We sell accessories for small and medium lathes, and our customers need a live tailstock centre with a Morse 2 shank and a long, slim nose.
It carries the free end of turned work where a blunt centre would be in the tool's way.

1. Volume: 5,000 a year.
2. It fits the Morse 2 socket of a tailstock quill to ISO 296: 17.780 mm diameter at the gauge line, which is the socket's mouth, and a taper of 1:20.02 on the diameter. Outside the socket it stays at least 2 mm clear of the quill's face.
3. Winding the quill back must eject it. The tailstock screw has a flat end 12 mm across and can meet a shank that ends 60 to 64 mm behind the gauge line. Repeated ejection must not spoil the taper.
4. It enters 60° centre holes to DIN 332 with mouths of 4 to 8 mm.
5. Tool room: a nose at least 30 mm long and no thicker than 20 mm over that length, and no thicker than 12 mm within 14 mm of the tip.
6. The head is no more than 43 mm in diameter, and the tip no more than 90 mm from the quill's face.
7. At the point it carries 850 N across the axis and 850 N along it, together, at 2,500 rpm. Nothing may yield.
8. Each bearing has a rated life (L10) of at least 1,000 hours at that load and speed.
9. Run-out of the point is no more than 0.01 mm.
10. End play is no more than 0.02 mm, and the user can take up wear without dismantling the centre.
11. It works in coolant and chips, with no routine greasing.

## Design

**What a side force at the tip does**

The hard case is 850 N across the axis. With a small centre hole it acts almost at the tip, well ahead of any bearing, so the spindle works as a lever. The front bearing takes more than the applied force, and a rear bearing holds the tail down. The other 850 N runs straight back into the quill. At 2,500 rpm an hour is 0.15 million turns, so 1,000 hours is 150 million.

**A rear bearing inside the shank**

The rear bearing can sit in the head or in the shank. In the head it would allow a thicker stem. But even with the tip pushed out to the 90 mm limit, it sits only about 31 mm behind the front bearing's load centre. The rear reaction is then 850 × 47.7 / 31 = 1.3 kN, and any play there shows at the point 1.5 times over.

In the thick end of the shank the span is 40.3 mm. The rear reaction falls to 850 × 47.7 / 40.3 = 1.01 kN, the front one is 1.86 kN, and the tip is only 76 mm from the quill. The shank wins.

The rear bearing must be thin, so it is a drawn-cup needle bearing, 9 × 13 × 12 mm, with the needles running directly on the spindle. The body's neck is 17.5 mm outside and 13.5 mm inside, so that the cup can pass. That leaves 2 mm of wall. A 14 mm cup would need a larger passage and leave about 1.5 mm.

**Rollers in front, balls behind them**

A deep-groove ball bearing of 15 × 35 mm, rated at about 7.8 kN, sees 1.74 kN in this place. It lasts (7.8/1.74)³ = 90 million turns, or 600 hours, which is too short. A 17 × 40 mm one, rated at about 9.6 kN, just passes at 1,120 hours, but a cap thread large enough to let it in leaves under 1 mm of wall in a 43 mm head.

A 30202 tapered roller bearing, 15 × 35 × 11.75 mm and rated at about 15 kN, gives (15/1.86)^(10/3) = 1,050 million turns, or 7,000 hours. It fits a 39 mm head with 2 mm of wall round the cup and 1.4 mm at the thread relief.

The tapered bearing could be turned round to take the end thrust as well. Then nothing would hold the spindle from moving forward, because needles carry no thrust, and there would be nothing to preload against. So the rollers face a 51102 thrust ball bearing, 15 × 28 × 9 mm. Thrust goes from the spindle's shoulder through the roller bearing's cone, a spacer and the balls to the floor of the bore. The 2 mm spacer adds room between the turning washer and the roller cage, which turns more slowly.

**Taking out the play from outside**

A threaded cap, M36 × 0.75, pushes on the roller bearing's cup, which slides in its seat. The push passes through rollers, cone and spacer into the thrust bearing, so one adjustment removes the play of both. The cap's flange stands 0.4 mm clear of the body, which is the travel for setting the preload and taking up wear. Two 2 mm holes in its face take a pin spanner, and low-strength thread lock keeps the setting. About 100 N of preload is intended, judged by the drag.

**A nose that leaves room for the tool**

The nose is 31 mm long, just over the 30 mm asked for, because at 34 mm a side force would tilt the bearings about 6% more. Behind the 60° point is a pin 10 mm in diameter and 8 mm long, then a second cone up to 18 mm. Behind the point, the foot of the pin is the spindle's most stressed plain section: 850 N × 16.2 mm over 98 mm³ is 140 MPa. Under the front bearing the 15 mm journal sees 850 × 47.7 / 331 = 122 MPa.

Behind the journal the stem is 14.9 mm, just under the 15 mm bore of the rings that slide over it. It drops to 13 mm through the neck and 9 mm at the needles. This is about as thick as the rings and neck let it be.

**Keeping coolant away from the bearings**

A 30 mm slinger is part of the spindle. It runs in a recess in the cap with 0.3 mm of gap round it and 0.5 mm under it. Behind it a 20 × 26 × 4 mm lip seal rides on a ground 20 mm track. At the rear, an M5 × 8 cap screw closes the vent that lets air and spare grease out during assembly.

**A tail that can be struck**

The tail is turned down to 13.8 mm over its last 5 mm, about 0.5 mm below the taper's surface, so a burr from ejection stays clear of the socket. The plug's head sits 1 mm below the end face, and the tailstock screw bears on the steel ring round it.

**Making 5,000 a year**

All four made pieces are turned from bar in batches.

- **Body:** 42CrMo4 hardened to 45 HRC, blackened, then ground on taper, head, seats and thrust floor. The main bores step down from the front, with reliefs where threading tool and wheel run out.
- **Spindle:** 100Cr6 at 60 HRC, because needles run on it. It has a centre hole in its tail for grinding, and fillets at its shoulders.
- **Cap:** C45, threaded and faced in one chucking so that its pressing face is square to the thread, then drilled and blackened.
- **Spacer:** 100Cr6, hardened and ground parallel.

The three bearings, seal and plug are bought.

**Order of assembly**

1. Press the needle bearing into the shank and the seal into the cap.
2. Stand the spindle point down and slide the cap over its tail. Lay the roller cup on the cap, and press on the cone.
3. Add the spacer, press on the shaft washer, and add the balls and housing washer. Each ring is pressed by its own face.
4. Slide the greased set into the body, screw in the cap and set the preload.
5. Fit the plug, run the centre in, then grind the point on its own bearings with the shank in a master socket. This removes the eccentricity of the assembled parts.

**Check against the brief**

1. Volume: met; 5,000 a year is about 20 a working day, which suits batch turning and grinding.
2. Socket: met. The taper is to ISO 296, 17.780 mm at the gauge line and 1:20.02, and the head is 3.5 mm clear of the quill, where 2 mm is asked.
3. Ejection: met. The shank ends 63 mm behind the gauge line, within the 60 to 64 mm, and its tail is relieved. The 12 mm screw end lands on a ring 10.5 mm inside and 12.8 mm outside.
4. Centre holes: met; the 60° point runs from 0.2 mm to 10 mm across, so it seats in mouths of 4 to 8 mm.
5. Tool room: met. The nose is 31 mm long (at least 30) and no thicker than 18 mm over the first 30 mm (limit 20), and 10 mm at most within 14 mm of the tip (limit 12).
6. Room: met; the head is 39 mm of the 43 allowed, and the tip 76 mm from the quill of the 90 allowed.
7. Strength: met. The worst body section is the neck, where 1.86 kN × 27 mm over 340 mm³ gives 148 MPa, plus 9 MPa from thrust. That is far below the yield of this steel at 45 HRC, about 1,200 MPa. The spindle's 140 MPa reverses as it turns, and thrust adds a steady 11 MPa. Even with a notch factor of 2 to 2.5 at its shoulders they come to 380 MPa at most, against a fatigue limit of about 700 MPa at 60 HRC.
8. Bearing life: missed until the tilt is within the bearings' limits, then to be tested. The needles come out at (5.3/1.01)^(10/3) = 251 million turns, or 1,670 hours. The thrust bearing carries about 1.5 kN, including the rollers' own push and the preload, and gives (10.6/1.5)³ = 353 million turns, or 2,350 hours. These sums ignore tilt. The centre is rated above the brief, at 980 N each way and 2,800 rpm; there the needles come to only about 940 hours.
9. Run-out: to be tested on each centre; the drawing asks for 0.005 mm.
10. End play: to be tested; the cap takes up wear from outside.
11. Coolant and grease: to be tested. The 2 to 3 g of grease is meant to last as long as the bearings.

The weak spot is stiffness. The long nose and the Morse 2 neck let the point move by an estimated 0.12 mm at 850 N across. The rollers and needles then tilt by a few minutes of arc, at or slightly over what bearing makers allow. At half that side force the tilt should be in range, so the full force is better treated as a peak until the life test is done. The brief wants 1,000 hours at the full force, though, so before release the tilt there must be brought within the bearing makers' limits. The nose has hardly any length left to give, so the bearings must be changed for ones that allow the tilt. Still to be worked out are the tilt at each bearing under the full load, and which bearings allow it and fit the head and the neck. The model doesn't have them yet.

design.py (build123d, millimetres) builds the pieces and their assembly, and ends with product, the parts list, where each made piece names the folder of its shop programs. Its other words: bodies: what moves as one, the first standing still; joins: how the copies of a body hold; joints: a tree, each at 0 in the pose drawn; order: each copy with the way it comes from, and how far; show: about six seconds of the product at work; stands: false if it is held, hung or bolted down; mounted: what a wall, door or bench holds; part_of: the larger machine; carries: the load of its use; yearly: how many are made in a year; spec: the ratings, loads, sizes and flows of such a product; tolerances: datums, sizes and fits that matter, by piece.

FILE: design.py
"""MT2 long-nose live centre, drawn with its tail at z = 0 and the point up."""
from math import radians, tan

from build123d import *


LENGTH = 139
EDGE = 0.3  # broken edges
CORNER_R = 0.6  # inside corners of hardened pieces
RAMP = tan(radians(30))  # steps, reliefs and centre holes
LEAD = tan(radians(15))  # lead-ins of press fits, and the run-out of the cup's seat
CARBIDE_POINT = tan(radians(70))  # floors of drilled holes

# Bought parts
ROLLER_BORE, ROLLER_D, ROLLER_W = 15, 35, 11.75  # DIN 720 tapered roller bearing 30202
CONE_W, CUP_W, RING_R = 11, 10, 0.6  # its rings and their corners
SMALL_RIB_D, LARGE_RIB_D, RACE_D, RACE_SLOPE = 20.5, 24, 27.5, tan(radians(13))  # its ribs and outer race
THRUST_BORE, THRUST_D, THRUST_W = 16, 28, 9  # ISO 104 thrust bearing 51102
WASHER_W, CAGE_BORE, CAGE_D = 2.7, 16.5, 26.5  # its washers and ball cage
NEEDLE_BORE, NEEDLE_D, NEEDLE_W = 9, 13, 12  # ISO 3245 needle bearing HK0912
CUP_WALL, CUP_LIP = 0.5, 1  # its drawn cup
SEAL_D, SEAL_W, SEAL_WALL, LIP_D = 26.2, 4, 0.8, 19.6  # lip seal 20 x 26 x 4, jacket and lip before fitting
PLUG_D, PLUG_PITCH, PLUG_L = 5, 0.8, 8  # ISO 4762 M5 x 8
PLUG_HEAD_D, PLUG_KEY, PLUG_CHAMFER = 8.5, 4, 0.6  # its head, socket and tip

# Spindle
POINT_SLOPE = tan(radians(60 / 2))  # 60 degree point, for DIN 332 centre holes
TIP_D = 0.2  # a land in place of a dead sharp tip
PIN_D, PIN_L = 10, 8
NOSE_D, NOSE_L, NOSE_R = 18, 31, 1
SLINGER_D, SLINGER_PROUD, SLINGER_CHAMFER = 30, 0.5, 0.5
SLINGER_W = 1.5
COLLAR_D, SHOULDER_D = 20, 19  # seal track, and its face that bears on the bearing's cone
JOURNAL_D, JOURNAL_L = ROLLER_BORE + 0.005, 16  # 15 k5
JOURNAL_R = 0.5  # ground with the journal; clears the cone's corner
STEM_D, WAIST_D, STEM_R = 14.9, 13, 2  # as stiff as will pass through the rings and the body's neck
TRACK_OVER, TRACK_LEAD = 1, 1  # needle track past each end of the cup, and its lead-in
CENTRE_D = 3.5  # centre hole for turning and grinding

# Cap and spacer
RIM_L, RIM_R = 2.2, 2  # the cap's flange is the rounded rim of the head
RIM_GAP = 0.4  # under the flange: travel for setting the preload
MOUTH_D = SLINGER_D + 0.6  # running gap round the slinger
CAP_GAP = 0.5  # under the slinger
CAP_D, CAP_PITCH, CAP_L, CAP_CHAMFER = 36, 0.75, 8, 0.5  # DIN 13 M36 x 0.75, whose core passes the bearing
CAP_NECK_D, CAP_NECK_L = 34.9, 1.2  # run-out of its thread
CAP_NOSE_D, CAP_NOSE_L, CAP_BORE = 34, 0.5, 21
CAGE_ROOM_D, CAGE_ROOM_L = 30, 1.5  # the nose bears on the cup only
THREAD_ALLOWANCE = 0.08  # cut off the cap's thread (6g) and into the body's (6H)
POCKET_D, POCKET_L = 26, CAGE_ROOM_L + SEAL_W  # 26 H8, the seal's standard housing bore
SPANNER_D, SPANNER_DEPTH, SPANNER_SPAN = 2, 1.5, 34  # flat-bottomed pin spanner holes, outside the slinger
SPACER_BORE, SPACER_D, SPACER_W = 15.2, 23, 2  # backs the thrust washer past its ball circle

# Body
GAUGE_D, TAPER, GAUGE_Z = 17.78, 1 / 20.02, 63  # ISO 296 Morse 2 taper; enters 63 of the standard's 64, the head 3.5 clear
TAIL_D, TAIL_L, TAIL_CHAMFER = 13.8, 5, 0.5
NECK_D, NECK_Z, NECK_R = 17.5, 64, 1
HEAD_D, HEAD_Z, HEAD_CHAMFER = 39, 66.5, 1.5
CUP_SEAT_D = ROLLER_D  # 35 H5: the cup slides, so that the cap can set the preload
NEEDLE_SEAT_D = NEEDLE_D - 0.02  # 13 N6: the fit holds and rounds the drawn cup
THREAD_RELIEF_D, SEAT_RELIEF_D, RELIEF_W = 36.2, 35.4, 1.5  # run-outs of the thread and the cup's seat
NEEDLE_RELIEF_D, NEEDLE_RELIEF_W = 13.2, 1  # wheel run-out at the needle cup's stop
SEAT_OVER = 0.5  # seats and reliefs run past the ends of their bearings
CHAMBER_D = 29  # clears the turning washer, and lets the other centre on its balls
THROAT_D, THROAT_Z, PASSAGE_D = 15.5, 69.5, 13.5  # clear the stem and its waist
WELL_D, WELL_L = 11, 2  # behind the needle cup, for the spindle's end and a puller's claws
VENT_D = 4.2  # M5 tap drill, right through: lets air and spare grease out
PLUG_SEAT_D, PLUG_Z, TAPPED_L, TAIL_CENTRE_D = 9, 6, 10, 10.5

# Heights above the tail
NOSE_Z = LENGTH - NOSE_L
POINT_Z = LENGTH - (PIN_D - TIP_D) / 2 / POINT_SLOPE
PIN_Z = POINT_Z - PIN_L
CONE_Z = PIN_Z - (NOSE_D - PIN_D) / 2 / POINT_SLOPE
FACE_Z = NOSE_Z - SLINGER_PROUD
BODY_L = FACE_Z - RIM_L - RIM_GAP
SLINGER_Z = NOSE_Z - SLINGER_W
MOUTH_Z = SLINGER_Z - CAP_GAP
CAP_Z = FACE_Z - CAP_L
ROLLER_Z = CAP_Z - ROLLER_W
SHOULDER_Z = ROLLER_Z + CONE_W
SPACER_Z = ROLLER_Z - SPACER_W
FLOOR_Z = SPACER_Z - THRUST_W
NEEDLE_Z = 45
THREAD_RELIEF_Z = CAP_Z - SEAT_OVER
CUP_SEAT_Z = CAP_Z - CUP_W - SEAT_OVER
SEAT_RELIEF_Z = CUP_SEAT_Z - RELIEF_W
CHAMBER_Z = SEAT_RELIEF_Z - (SEAT_RELIEF_D - CHAMBER_D) / 2
PASSAGE_Z = NEEDLE_Z + NEEDLE_W + SEAT_OVER
WELL_Z = NEEDLE_Z - WELL_L
JOURNAL_Z = SHOULDER_Z - JOURNAL_L
WAIST_Z = NEEDLE_Z + NEEDLE_W + TRACK_OVER
TRACK_Z = NEEDLE_Z - TRACK_OVER
POINT_MID_Z, SLINGER_MID_Z = (POINT_Z + LENGTH) / 2, SLINGER_Z + SLINGER_W / 2
ROLLER_MID_Z, NEEDLE_MID_Z = ROLLER_Z + ROLLER_W / 2, NEEDLE_Z + NEEDLE_W / 2


def taper_d(z):
    """Diameter of the Morse taper at a height."""
    return GAUGE_D + (z - GAUGE_Z) * TAPER


def cone_l(large, small, slope=RAMP):
    """Length of a cone between two diameters."""
    return (large - small) / 2 / slope


def half_section(*corners):
    """Sketch between the axis and an outline of (diameter, z) or (diameter, z, fillet radius)."""
    outline = [(d / 2, z) for d, z, *_ in corners]
    with BuildSketch(Plane.XZ) as sketch:
        ends = [(0, z) for r, z in (outline[-1], outline[0]) if r]
        Polygon(*outline, *ends, align=None)
        for d, z, *radius in corners:
            if radius:
                fillet(sketch.vertices().sort_by_distance((d / 2, z))[0], *radius)
    return sketch.sketch


def annulus(outside, bore=0, z=0):
    """Sketch of a disc or ring at a height."""
    with BuildSketch(Plane.XY.offset(z)) as sketch:
        Circle(outside / 2)
        if bore:
            Circle(bore / 2, mode=Mode.SUBTRACT)
    return sketch.sketch


def rim(part, d, z):
    """The circular edge of a diameter at a height."""
    return min(part.edges().filter_by(GeomType.CIRCLE), key=lambda e: abs(e.radius - d / 2) + abs(e.arc_center.Z - z))


def make_body():
    with BuildPart() as body:
        # Head
        extrude(annulus(HEAD_D, z=HEAD_Z), BODY_L - HEAD_Z)
        chamfer(rim(body, HEAD_D, BODY_L), EDGE / 2)
        chamfer(rim(body, HEAD_D, HEAD_Z), HEAD_CHAMFER)
        # Tail, Morse taper and neck
        revolve(half_section(
            (TAIL_D, 0), (TAIL_D, TAIL_L - TAIL_CHAMFER),
            (taper_d(TAIL_L), TAIL_L), (taper_d(NECK_Z), NECK_Z),
            (NECK_D, NECK_Z + cone_l(taper_d(NECK_Z), NECK_D), NECK_R), (NECK_D, HEAD_Z)))
        chamfer(rim(body, TAIL_D, 0), TAIL_CHAMFER)
        fillet(rim(body, NECK_D, HEAD_Z), NECK_R)
        # Thrust chamber, cup seat and cap thread
        revolve(half_section(
            (CHAMBER_D, FLOOR_Z, CORNER_R), (CHAMBER_D, CHAMBER_Z), (SEAT_RELIEF_D, SEAT_RELIEF_Z, CORNER_R),
            (SEAT_RELIEF_D, CUP_SEAT_Z - cone_l(SEAT_RELIEF_D, CUP_SEAT_D, LEAD), CORNER_R),
            (CUP_SEAT_D, CUP_SEAT_Z), (CUP_SEAT_D, THREAD_RELIEF_Z), (CAP_D, THREAD_RELIEF_Z),
            (CAP_D, BODY_L - (THREAD_RELIEF_D - CAP_D) / 2), (THREAD_RELIEF_D, BODY_L)), mode=Mode.SUBTRACT)
        extrude(annulus(THREAD_RELIEF_D, z=THREAD_RELIEF_Z), RELIEF_W, mode=Mode.SUBTRACT)
        chamfer(rim(body, CUP_SEAT_D, THREAD_RELIEF_Z), EDGE)
        # Vent, well, needle seat with its stop and lead-in, passage and throat
        revolve(half_section(
            (VENT_D, 0), (VENT_D, WELL_Z - cone_l(WELL_D, VENT_D, CARBIDE_POINT)), (WELL_D, WELL_Z), (WELL_D, NEEDLE_Z),
            (NEEDLE_SEAT_D, NEEDLE_Z), (NEEDLE_SEAT_D, PASSAGE_Z), (PASSAGE_D, PASSAGE_Z + cone_l(PASSAGE_D, NEEDLE_SEAT_D, LEAD)),
            (PASSAGE_D, THROAT_Z - cone_l(THROAT_D, PASSAGE_D, CARBIDE_POINT)), (THROAT_D, THROAT_Z), (THROAT_D, FLOOR_Z)), mode=Mode.SUBTRACT)
        extrude(annulus(NEEDLE_RELIEF_D, z=NEEDLE_Z), NEEDLE_RELIEF_W, mode=Mode.SUBTRACT)
        # Plug seat and thread, behind a 60 degree centre
        revolve(half_section(
            (TAIL_CENTRE_D, 0), (PLUG_SEAT_D, cone_l(TAIL_CENTRE_D, PLUG_SEAT_D)), (PLUG_SEAT_D, PLUG_Z),
            (PLUG_D, PLUG_Z), (PLUG_D, PLUG_Z + TAPPED_L)), mode=Mode.SUBTRACT)
    return body.part


def make_spindle():
    with BuildPart() as spindle:
        # Slinger
        extrude(annulus(SLINGER_D, z=SLINGER_Z), SLINGER_W)
        chamfer(rim(spindle, SLINGER_D, NOSE_Z), SLINGER_CHAMFER)
        chamfer(rim(spindle, SLINGER_D, SLINGER_Z), EDGE)
        # Stepped nose
        revolve(half_section((NOSE_D, NOSE_Z), (NOSE_D, CONE_Z), (PIN_D, PIN_Z, NOSE_R), (PIN_D, POINT_Z), (TIP_D, LENGTH)))
        fillet(rim(spindle, NOSE_D, NOSE_Z), NOSE_R)
        # Shoulder and seal track
        revolve(half_section((SHOULDER_D, SHOULDER_Z), (COLLAR_D, SHOULDER_Z + cone_l(COLLAR_D, SHOULDER_D)), (COLLAR_D, SLINGER_Z)))
        fillet(rim(spindle, COLLAR_D, SLINGER_Z), CORNER_R)
        # Needle track, waist, stem and journal
        revolve(half_section(
            (NEEDLE_BORE - 2 * TRACK_LEAD * RAMP, TRACK_Z), (NEEDLE_BORE, TRACK_Z + TRACK_LEAD),
            (NEEDLE_BORE, WAIST_Z, STEM_R), (WAIST_D, WAIST_Z + cone_l(WAIST_D, NEEDLE_BORE)),
            (WAIST_D, THROAT_Z, STEM_R), (STEM_D, THROAT_Z + cone_l(STEM_D, WAIST_D)),
            (STEM_D, JOURNAL_Z - cone_l(JOURNAL_D, STEM_D, LEAD)), (JOURNAL_D, JOURNAL_Z), (JOURNAL_D, SHOULDER_Z)))
        fillet(rim(spindle, JOURNAL_D, SHOULDER_Z), JOURNAL_R)
        # Centre hole
        revolve(half_section((CENTRE_D, TRACK_Z), (0, TRACK_Z + cone_l(CENTRE_D, 0))), mode=Mode.SUBTRACT)
    return spindle.part


def make_cap():
    with BuildPart() as cap:
        # Nose that pushes the cup, thread, neck and rim
        rim_z = CAP_L - RIM_L
        extrude(annulus(CAP_NOSE_D, CAP_BORE), CAP_NOSE_L)
        extrude(annulus(CAP_D, CAP_BORE, CAP_NOSE_L), rim_z - CAP_NECK_L - CAP_NOSE_L)
        chamfer(rim(cap, CAP_D, CAP_NOSE_L), CAP_CHAMFER)
        extrude(annulus(CAP_NECK_D, CAP_BORE, rim_z), -CAP_NECK_L)
        extrude(annulus(HEAD_D, CAP_BORE, rim_z), RIM_L)
        fillet(rim(cap, HEAD_D, CAP_L), RIM_R)
        # Room for the cage, seal pocket and the slinger's recess
        extrude(annulus(CAGE_ROOM_D), CAGE_ROOM_L, mode=Mode.SUBTRACT)
        extrude(annulus(POCKET_D), POCKET_L, mode=Mode.SUBTRACT)
        extrude(annulus(MOUTH_D, z=CAP_L), MOUTH_Z - FACE_Z, mode=Mode.SUBTRACT)
        chamfer(rim(cap, POCKET_D, CAGE_ROOM_L), EDGE)
        chamfer([rim(cap, MOUTH_D, CAP_L), rim(cap, HEAD_D, rim_z)], EDGE / 2)
        # Spanner holes
        with Locations((0, 0, CAP_L)), PolarLocations(SPANNER_SPAN / 2, 2, start_angle=90):
            Hole(SPANNER_D / 2, SPANNER_DEPTH)
    return cap.part


def make_spacer():
    with BuildPart() as spacer:
        extrude(annulus(SPACER_D, SPACER_BORE), SPACER_W)
    return spacer.part


def race(*heights):
    """Corners on the outer race of the roller bearing."""
    return [(RACE_D + 2 * RACE_SLOPE * (ROLLER_W - z), z) for z in heights]


def make_roller_cone():
    with BuildPart() as cone:
        revolve(half_section((LARGE_RIB_D, 0), (SMALL_RIB_D, CONE_W)))
        revolve(half_section(*race(ROLLER_W - CUP_W + RING_R, CONE_W - RING_R)))  # rollers and cage
        extrude(annulus(ROLLER_BORE), CONE_W, mode=Mode.SUBTRACT)
        fillet([rim(cone, ROLLER_BORE, 0), rim(cone, ROLLER_BORE, CONE_W)], RING_R)
    return cone.part


def make_roller_cup():
    with BuildPart() as cup:
        extrude(annulus(ROLLER_D, z=ROLLER_W), -CUP_W)
        fillet(cup.edges().filter_by(GeomType.CIRCLE), RING_R)
        revolve(half_section(*race(0, ROLLER_W)), mode=Mode.SUBTRACT)
    return cup.part


def make_housing_washer():
    with BuildPart() as washer:
        extrude(annulus(THRUST_D, THRUST_BORE), WASHER_W)
        chamfer(rim(washer, THRUST_D, 0), EDGE)
        extrude(annulus(CAGE_D, CAGE_BORE, WASHER_W), THRUST_W - 2 * WASHER_W)  # balls and cage
    return washer.part


def make_shaft_washer():
    with BuildPart() as washer:
        extrude(annulus(THRUST_D, ROLLER_BORE, THRUST_W - WASHER_W), WASHER_W)
        chamfer(rim(washer, THRUST_D, THRUST_W), EDGE)
    return washer.part


def make_needles():
    with BuildPart() as needles:
        extrude(annulus(NEEDLE_D - 2 * CUP_WALL, NEEDLE_BORE, CUP_LIP), NEEDLE_W - 2 * CUP_LIP)  # rollers and cage
    return needles.part


def make_needle_cup():
    with BuildPart() as cup:
        extrude(annulus(NEEDLE_D, NEEDLE_BORE + 2 * CUP_WALL), NEEDLE_W)
        fillet([rim(cup, NEEDLE_D, 0), rim(cup, NEEDLE_D, NEEDLE_W)], CUP_WALL)
        add(make_needles(), mode=Mode.SUBTRACT)
    return cup.part


def make_seal():
    with BuildPart() as seal:
        heel_d, lip_z = COLLAR_D + 2 * SEAL_WALL, SEAL_W - SEAL_WALL
        # Lip, which leans outward against coolant
        revolve(half_section((heel_d + 2 * SEAL_WALL, 0), (LIP_D + 2 * SEAL_WALL, lip_z)))
        # Back and jacket
        extrude(annulus(SEAL_D), SEAL_WALL)
        extrude(annulus(SEAL_D, SEAL_D - 2 * SEAL_WALL), SEAL_W)
        chamfer(rim(seal, SEAL_D, SEAL_W), EDGE)
        revolve(half_section((heel_d, 0), (LIP_D, lip_z - EDGE), (LIP_D, lip_z)), mode=Mode.SUBTRACT)
    return seal.part


def make_plug():
    with BuildPart() as plug:
        extrude(annulus(PLUG_D), -PLUG_L)
        chamfer(rim(plug, PLUG_D, -PLUG_L), PLUG_CHAMFER)
        extrude(annulus(PLUG_HEAD_D), PLUG_D)
        chamfer(rim(plug, PLUG_HEAD_D, PLUG_D), EDGE)
        with BuildSketch(Plane.XY.offset(PLUG_D)):
            RegularPolygon(PLUG_KEY / 2, 6, major_radius=False)
        extrude(amount=-PLUG_D / 2, mode=Mode.SUBTRACT)
    return plug.part


if __name__ == "__main__":
    assembly = Compound(children=[
        Location() * make_body(),  # Body-1
        Location() * make_spindle(),  # Spindle-1
        Location((0, 0, CAP_Z)) * make_cap(),  # Cap, thread lock-1
        Location((0, 0, CAP_Z + CAGE_ROOM_L)) * make_seal(),  # Lip seal-1
        Location((0, 0, ROLLER_Z)) * make_roller_cup(),  # Roller bearing cup-1
        Location((0, 0, ROLLER_Z)) * make_roller_cone(),  # Roller bearing cone-1
        Location((0, 0, SPACER_Z)) * make_spacer(),  # Spacer-1
        Location((0, 0, FLOOR_Z)) * make_shaft_washer(),  # Thrust bearing shaft washer-1
        Location((0, 0, FLOOR_Z)) * make_housing_washer(),  # Thrust bearing housing washer-1
        Location((0, 0, NEEDLE_Z)) * make_needle_cup(),  # Needle bearing cup-1
        Location((0, 0, NEEDLE_Z)) * make_needles(),  # Needle bearing rollers-1
        Location((0, 0, PLUG_Z), (180, 0, 0)) * make_plug(),  # Rear plug, thread lock-1
    ])

RATED_LOAD = 980  # newtons
RUN_OUT = 0.005  # of the point, with the shank in a master socket
IN_LINE, SQUARE = 0.008, 0.004  # the body's taper and seats to each other; the faces that carry the thrust
BEARING_STEEL = {"material": "bearing steel 100Cr6", "finish": "steel"}
ROLLER_BEARING = {"bought": "tapered roller bearing 30202, 15 x 35 x 11.75", **BEARING_STEEL}
THRUST_BEARING = {"bought": "thrust ball bearing 51102, 15 x 28 x 9", **BEARING_STEEL}
NEEDLE_BEARING = {"bought": "needle roller bearing HK0912, 9 x 13 x 12", **BEARING_STEEL}
UP, DOWN = [0, 0, 1], [0, 0, -1]

product = {
    "name": "MT2 long-nose live centre",
    "yearly": 5000,
    "part_of": "lathe",
    "stands": False,
    "mounted": ["Body-1"],  # wedged in the tailstock quill by its taper
    "pieces": {
        # The body is bright where ground and stays black at back face, neck and tail
        "Body": {"folder": "body", "material": "alloy steel 42CrMo4", "finish": "steel", "threads": [
            {"male": False, "d": CAP_D, "pitch": CAP_PITCH, "from": [0, 0, BODY_L], "to": [0, 0, THREAD_RELIEF_Z + RELIEF_W]},
            {"male": False, "d": PLUG_D, "pitch": PLUG_PITCH, "from": [0, 0, PLUG_Z], "to": [0, 0, PLUG_Z + TAPPED_L]}]},
        "Spindle": {"folder": "spindle", "material": "bearing steel 100Cr6", "finish": "steel"},
        "Cap, thread lock": {"folder": "cap", "material": "steel C45", "finish": "blackened steel", "threads": [
            {"male": True, "d": CAP_D, "pitch": CAP_PITCH, "from": [0, 0, CAP_NOSE_L], "to": [0, 0, CAP_L - RIM_L - CAP_NECK_L]}]},
        "Spacer": {"folder": "spacer", "material": "bearing steel 100Cr6", "finish": "steel"},
        "Lip seal": {"bought": "radial shaft lip seal 20 x 26 x 4 NBR", "material": "rubber NBR", "finish": "black rubber", "grams": 2},
        "Roller bearing cup": {**ROLLER_BEARING, "grams": 20},
        "Roller bearing cone": {**ROLLER_BEARING, "grams": 33},
        "Thrust bearing shaft washer": {**THRUST_BEARING, "grams": 9},
        "Thrust bearing housing washer": {**THRUST_BEARING, "grams": 14},
        "Needle bearing cup": {**NEEDLE_BEARING, "grams": 2.3},
        "Needle bearing rollers": {**NEEDLE_BEARING, "grams": 2.3},
        "Rear plug, thread lock": {"bought": "ISO4762 M5x8"},
    },
    "bodies": {
        "body": ["Body-1"],
        "spindle": ["Spindle-1", "Roller bearing cone-1", "Spacer-1", "Thrust bearing shaft washer-1", "Needle bearing rollers-1"],
    },
    "joins": [
        ["Needle bearing cup-1", "Body-1", "press"],
        ["Lip seal-1", "Cap, thread lock-1", "press"],
        ["Cap, thread lock-1", "Body-1", "glue"],  # removable thread lock keeps the preload and seals the thread
        ["Rear plug, thread lock-1", "Body-1", "glue"],  # tightened on its seat; the same thread lock seals it
        ["Spindle-1", "Roller bearing cone-1", "press"],
        ["Spindle-1", "Thrust bearing shaft washer-1", "press"],
    ],
    "joints": [{"name": "spin", "type": "hinge", "on": "body", "moves": "spindle", "at": [0, 0, ROLLER_MID_Z], "axis": UP}],
    "order": [
        {"put": ["Body-1"]},
        # The bearings go in packed with 2 to 3 g of lithium grease in all
        {"put": ["Needle bearing cup-1", "Needle bearing rollers-1"], "from": UP, "travel": 70},
        {"group": "sealed cap", "steps": [{"put": ["Cap, thread lock-1"]}, {"put": ["Lip seal-1"], "from": DOWN, "travel": 10}]},
        # Built point down; a sleeve presses each ring on by its own face
        {"group": "spindle set", "steps": [
            {"put": ["Spindle-1"]},
            {"put": ["@sealed cap"], "from": DOWN, "travel": 70},
            {"put": ["Roller bearing cup-1", "Roller bearing cone-1"], "from": DOWN, "travel": 60},
            {"put": ["Spacer-1"], "from": DOWN, "travel": 50},
            {"put": ["Thrust bearing shaft washer-1", "Thrust bearing housing washer-1"], "from": DOWN, "travel": 50}]},
        # The set slides in, and the cap is screwed down from outside to about 100 N of preload, judged by the drag
        {"put": ["@spindle set"], "from": UP, "travel": 70},
        # Once the centre is plugged and run in, the spindle's last grinding step trues the point on its own bearings
        {"put": ["Rear plug, thread lock-1"], "from": DOWN, "travel": 20},
    ],
    "show": [{"move": {"spin": 1440}, "seconds": 6, "steady": True}],
    "carries": [{"on": ["Spindle-1"], "newtons": RATED_LOAD}],
    "tolerances": {
        "Body": {"general": "ISO 2768-mK", "datums": [[CUP_SEAT_D / 2, 0, ROLLER_MID_Z]], "features": [
            # Morse taper at its gauge line: angle ISO 1947 AT5, 80% contact in a blued gauge
            {"at": [GAUGE_D / 2, 0, GAUGE_Z], "size": [0, 0.02], "angle": [0, 0.007], "position": IN_LINE, "ra": 0.4},
            {"at": [CUP_SEAT_D / 2, 0, ROLLER_MID_Z], "size": "H5", "ra": 0.4},
            # Thrust floor, ground square to the seats in the same holding
            {"at": [SPACER_D / 2, 0, FLOOR_Z], "place": SQUARE, "ra": 0.8},
            {"at": [(HEAD_D + THREAD_RELIEF_D) / 4, 0, BODY_L], "place": 0.05},
            {"at": [NEEDLE_SEAT_D / 2, 0, NEEDLE_MID_Z], "size": [0, 0.011], "position": IN_LINE, "ra": 0.4}]},
        "Spindle": {"general": "ISO 2768-mK", "datums": [[JOURNAL_D / 2, 0, ROLLER_MID_Z], [SHOULDER_D / 2 - 1, 0, SHOULDER_Z]], "features": [
            # 60 degree point, trued in the assembled centre: the track's and the bearings' own eccentricity is ground out
            {"at": [(PIN_D + TIP_D) / 4, 0, POINT_MID_Z], "angle": [0, 0.25], "position": RUN_OUT, "ra": 0.4},
            {"at": [JOURNAL_D / 2, 0, ROLLER_MID_Z], "size": [-0.004, 0.004], "ra": 0.4},
            {"at": [SHOULDER_D / 2 - 1, 0, SHOULDER_Z], "place": SQUARE, "ra": 0.8},
            {"at": [NEEDLE_BORE / 2, 0, NEEDLE_MID_Z], "size": "h5", "position": 0.01, "ra": 0.2},
            {"at": [SLINGER_D / 2, 0, SLINGER_MID_Z], "size": "h11"},
            {"at": [(SLINGER_D + COLLAR_D) / 4, 0, SLINGER_Z], "place": 0.05},
            {"at": [COLLAR_D / 2, 0, CAP_Z + SEAL_W], "size": "h8", "ra": 0.4}]},
        "Cap, thread lock": {"general": "ISO 2768-mK", "datums": [[(CAP_NOSE_D + CAGE_ROOM_D) / 4, 0, 0], [POCKET_D / 2, 0, SEAL_W]], "features": [
            {"at": [POCKET_D / 2, 0, SEAL_W], "size": "H8"},
            {"at": [MOUTH_D / 2, 0, SLINGER_Z - CAP_Z], "size": "H11", "position": 0.1},
            {"at": [POCKET_D / 2, 0, MOUTH_Z - CAP_Z], "place": 0.05},
            {"at": [(HEAD_D + CAP_D) / 4, 0, CAP_L - RIM_L], "place": 0.05}]},
        "Spacer": {"general": "ISO 2768-mK", "datums": [[SPACER_D / 2 - 1, 0, 0]], "features": [
            {"at": [SPACER_D / 2 - 1, 0, SPACER_W], "place": SQUARE, "ra": 0.8}]},
    },
    "spec": {
        "size": [HEAD_D, HEAD_D, LENGTH],
        "grams": 463,
        "rpm": 2800,
        "mates": [["Body-1", "MT2 shank"]],
        "loads": [
            {"on": "Spindle-1", "newtons": RATED_LOAD, "way": DOWN, "at": [0, 0, POINT_MID_Z]},
            {"on": "Spindle-1", "newtons": RATED_LOAD, "way": [1, 0, 0], "at": [0, 0, POINT_MID_Z]},
        ],
    },
}
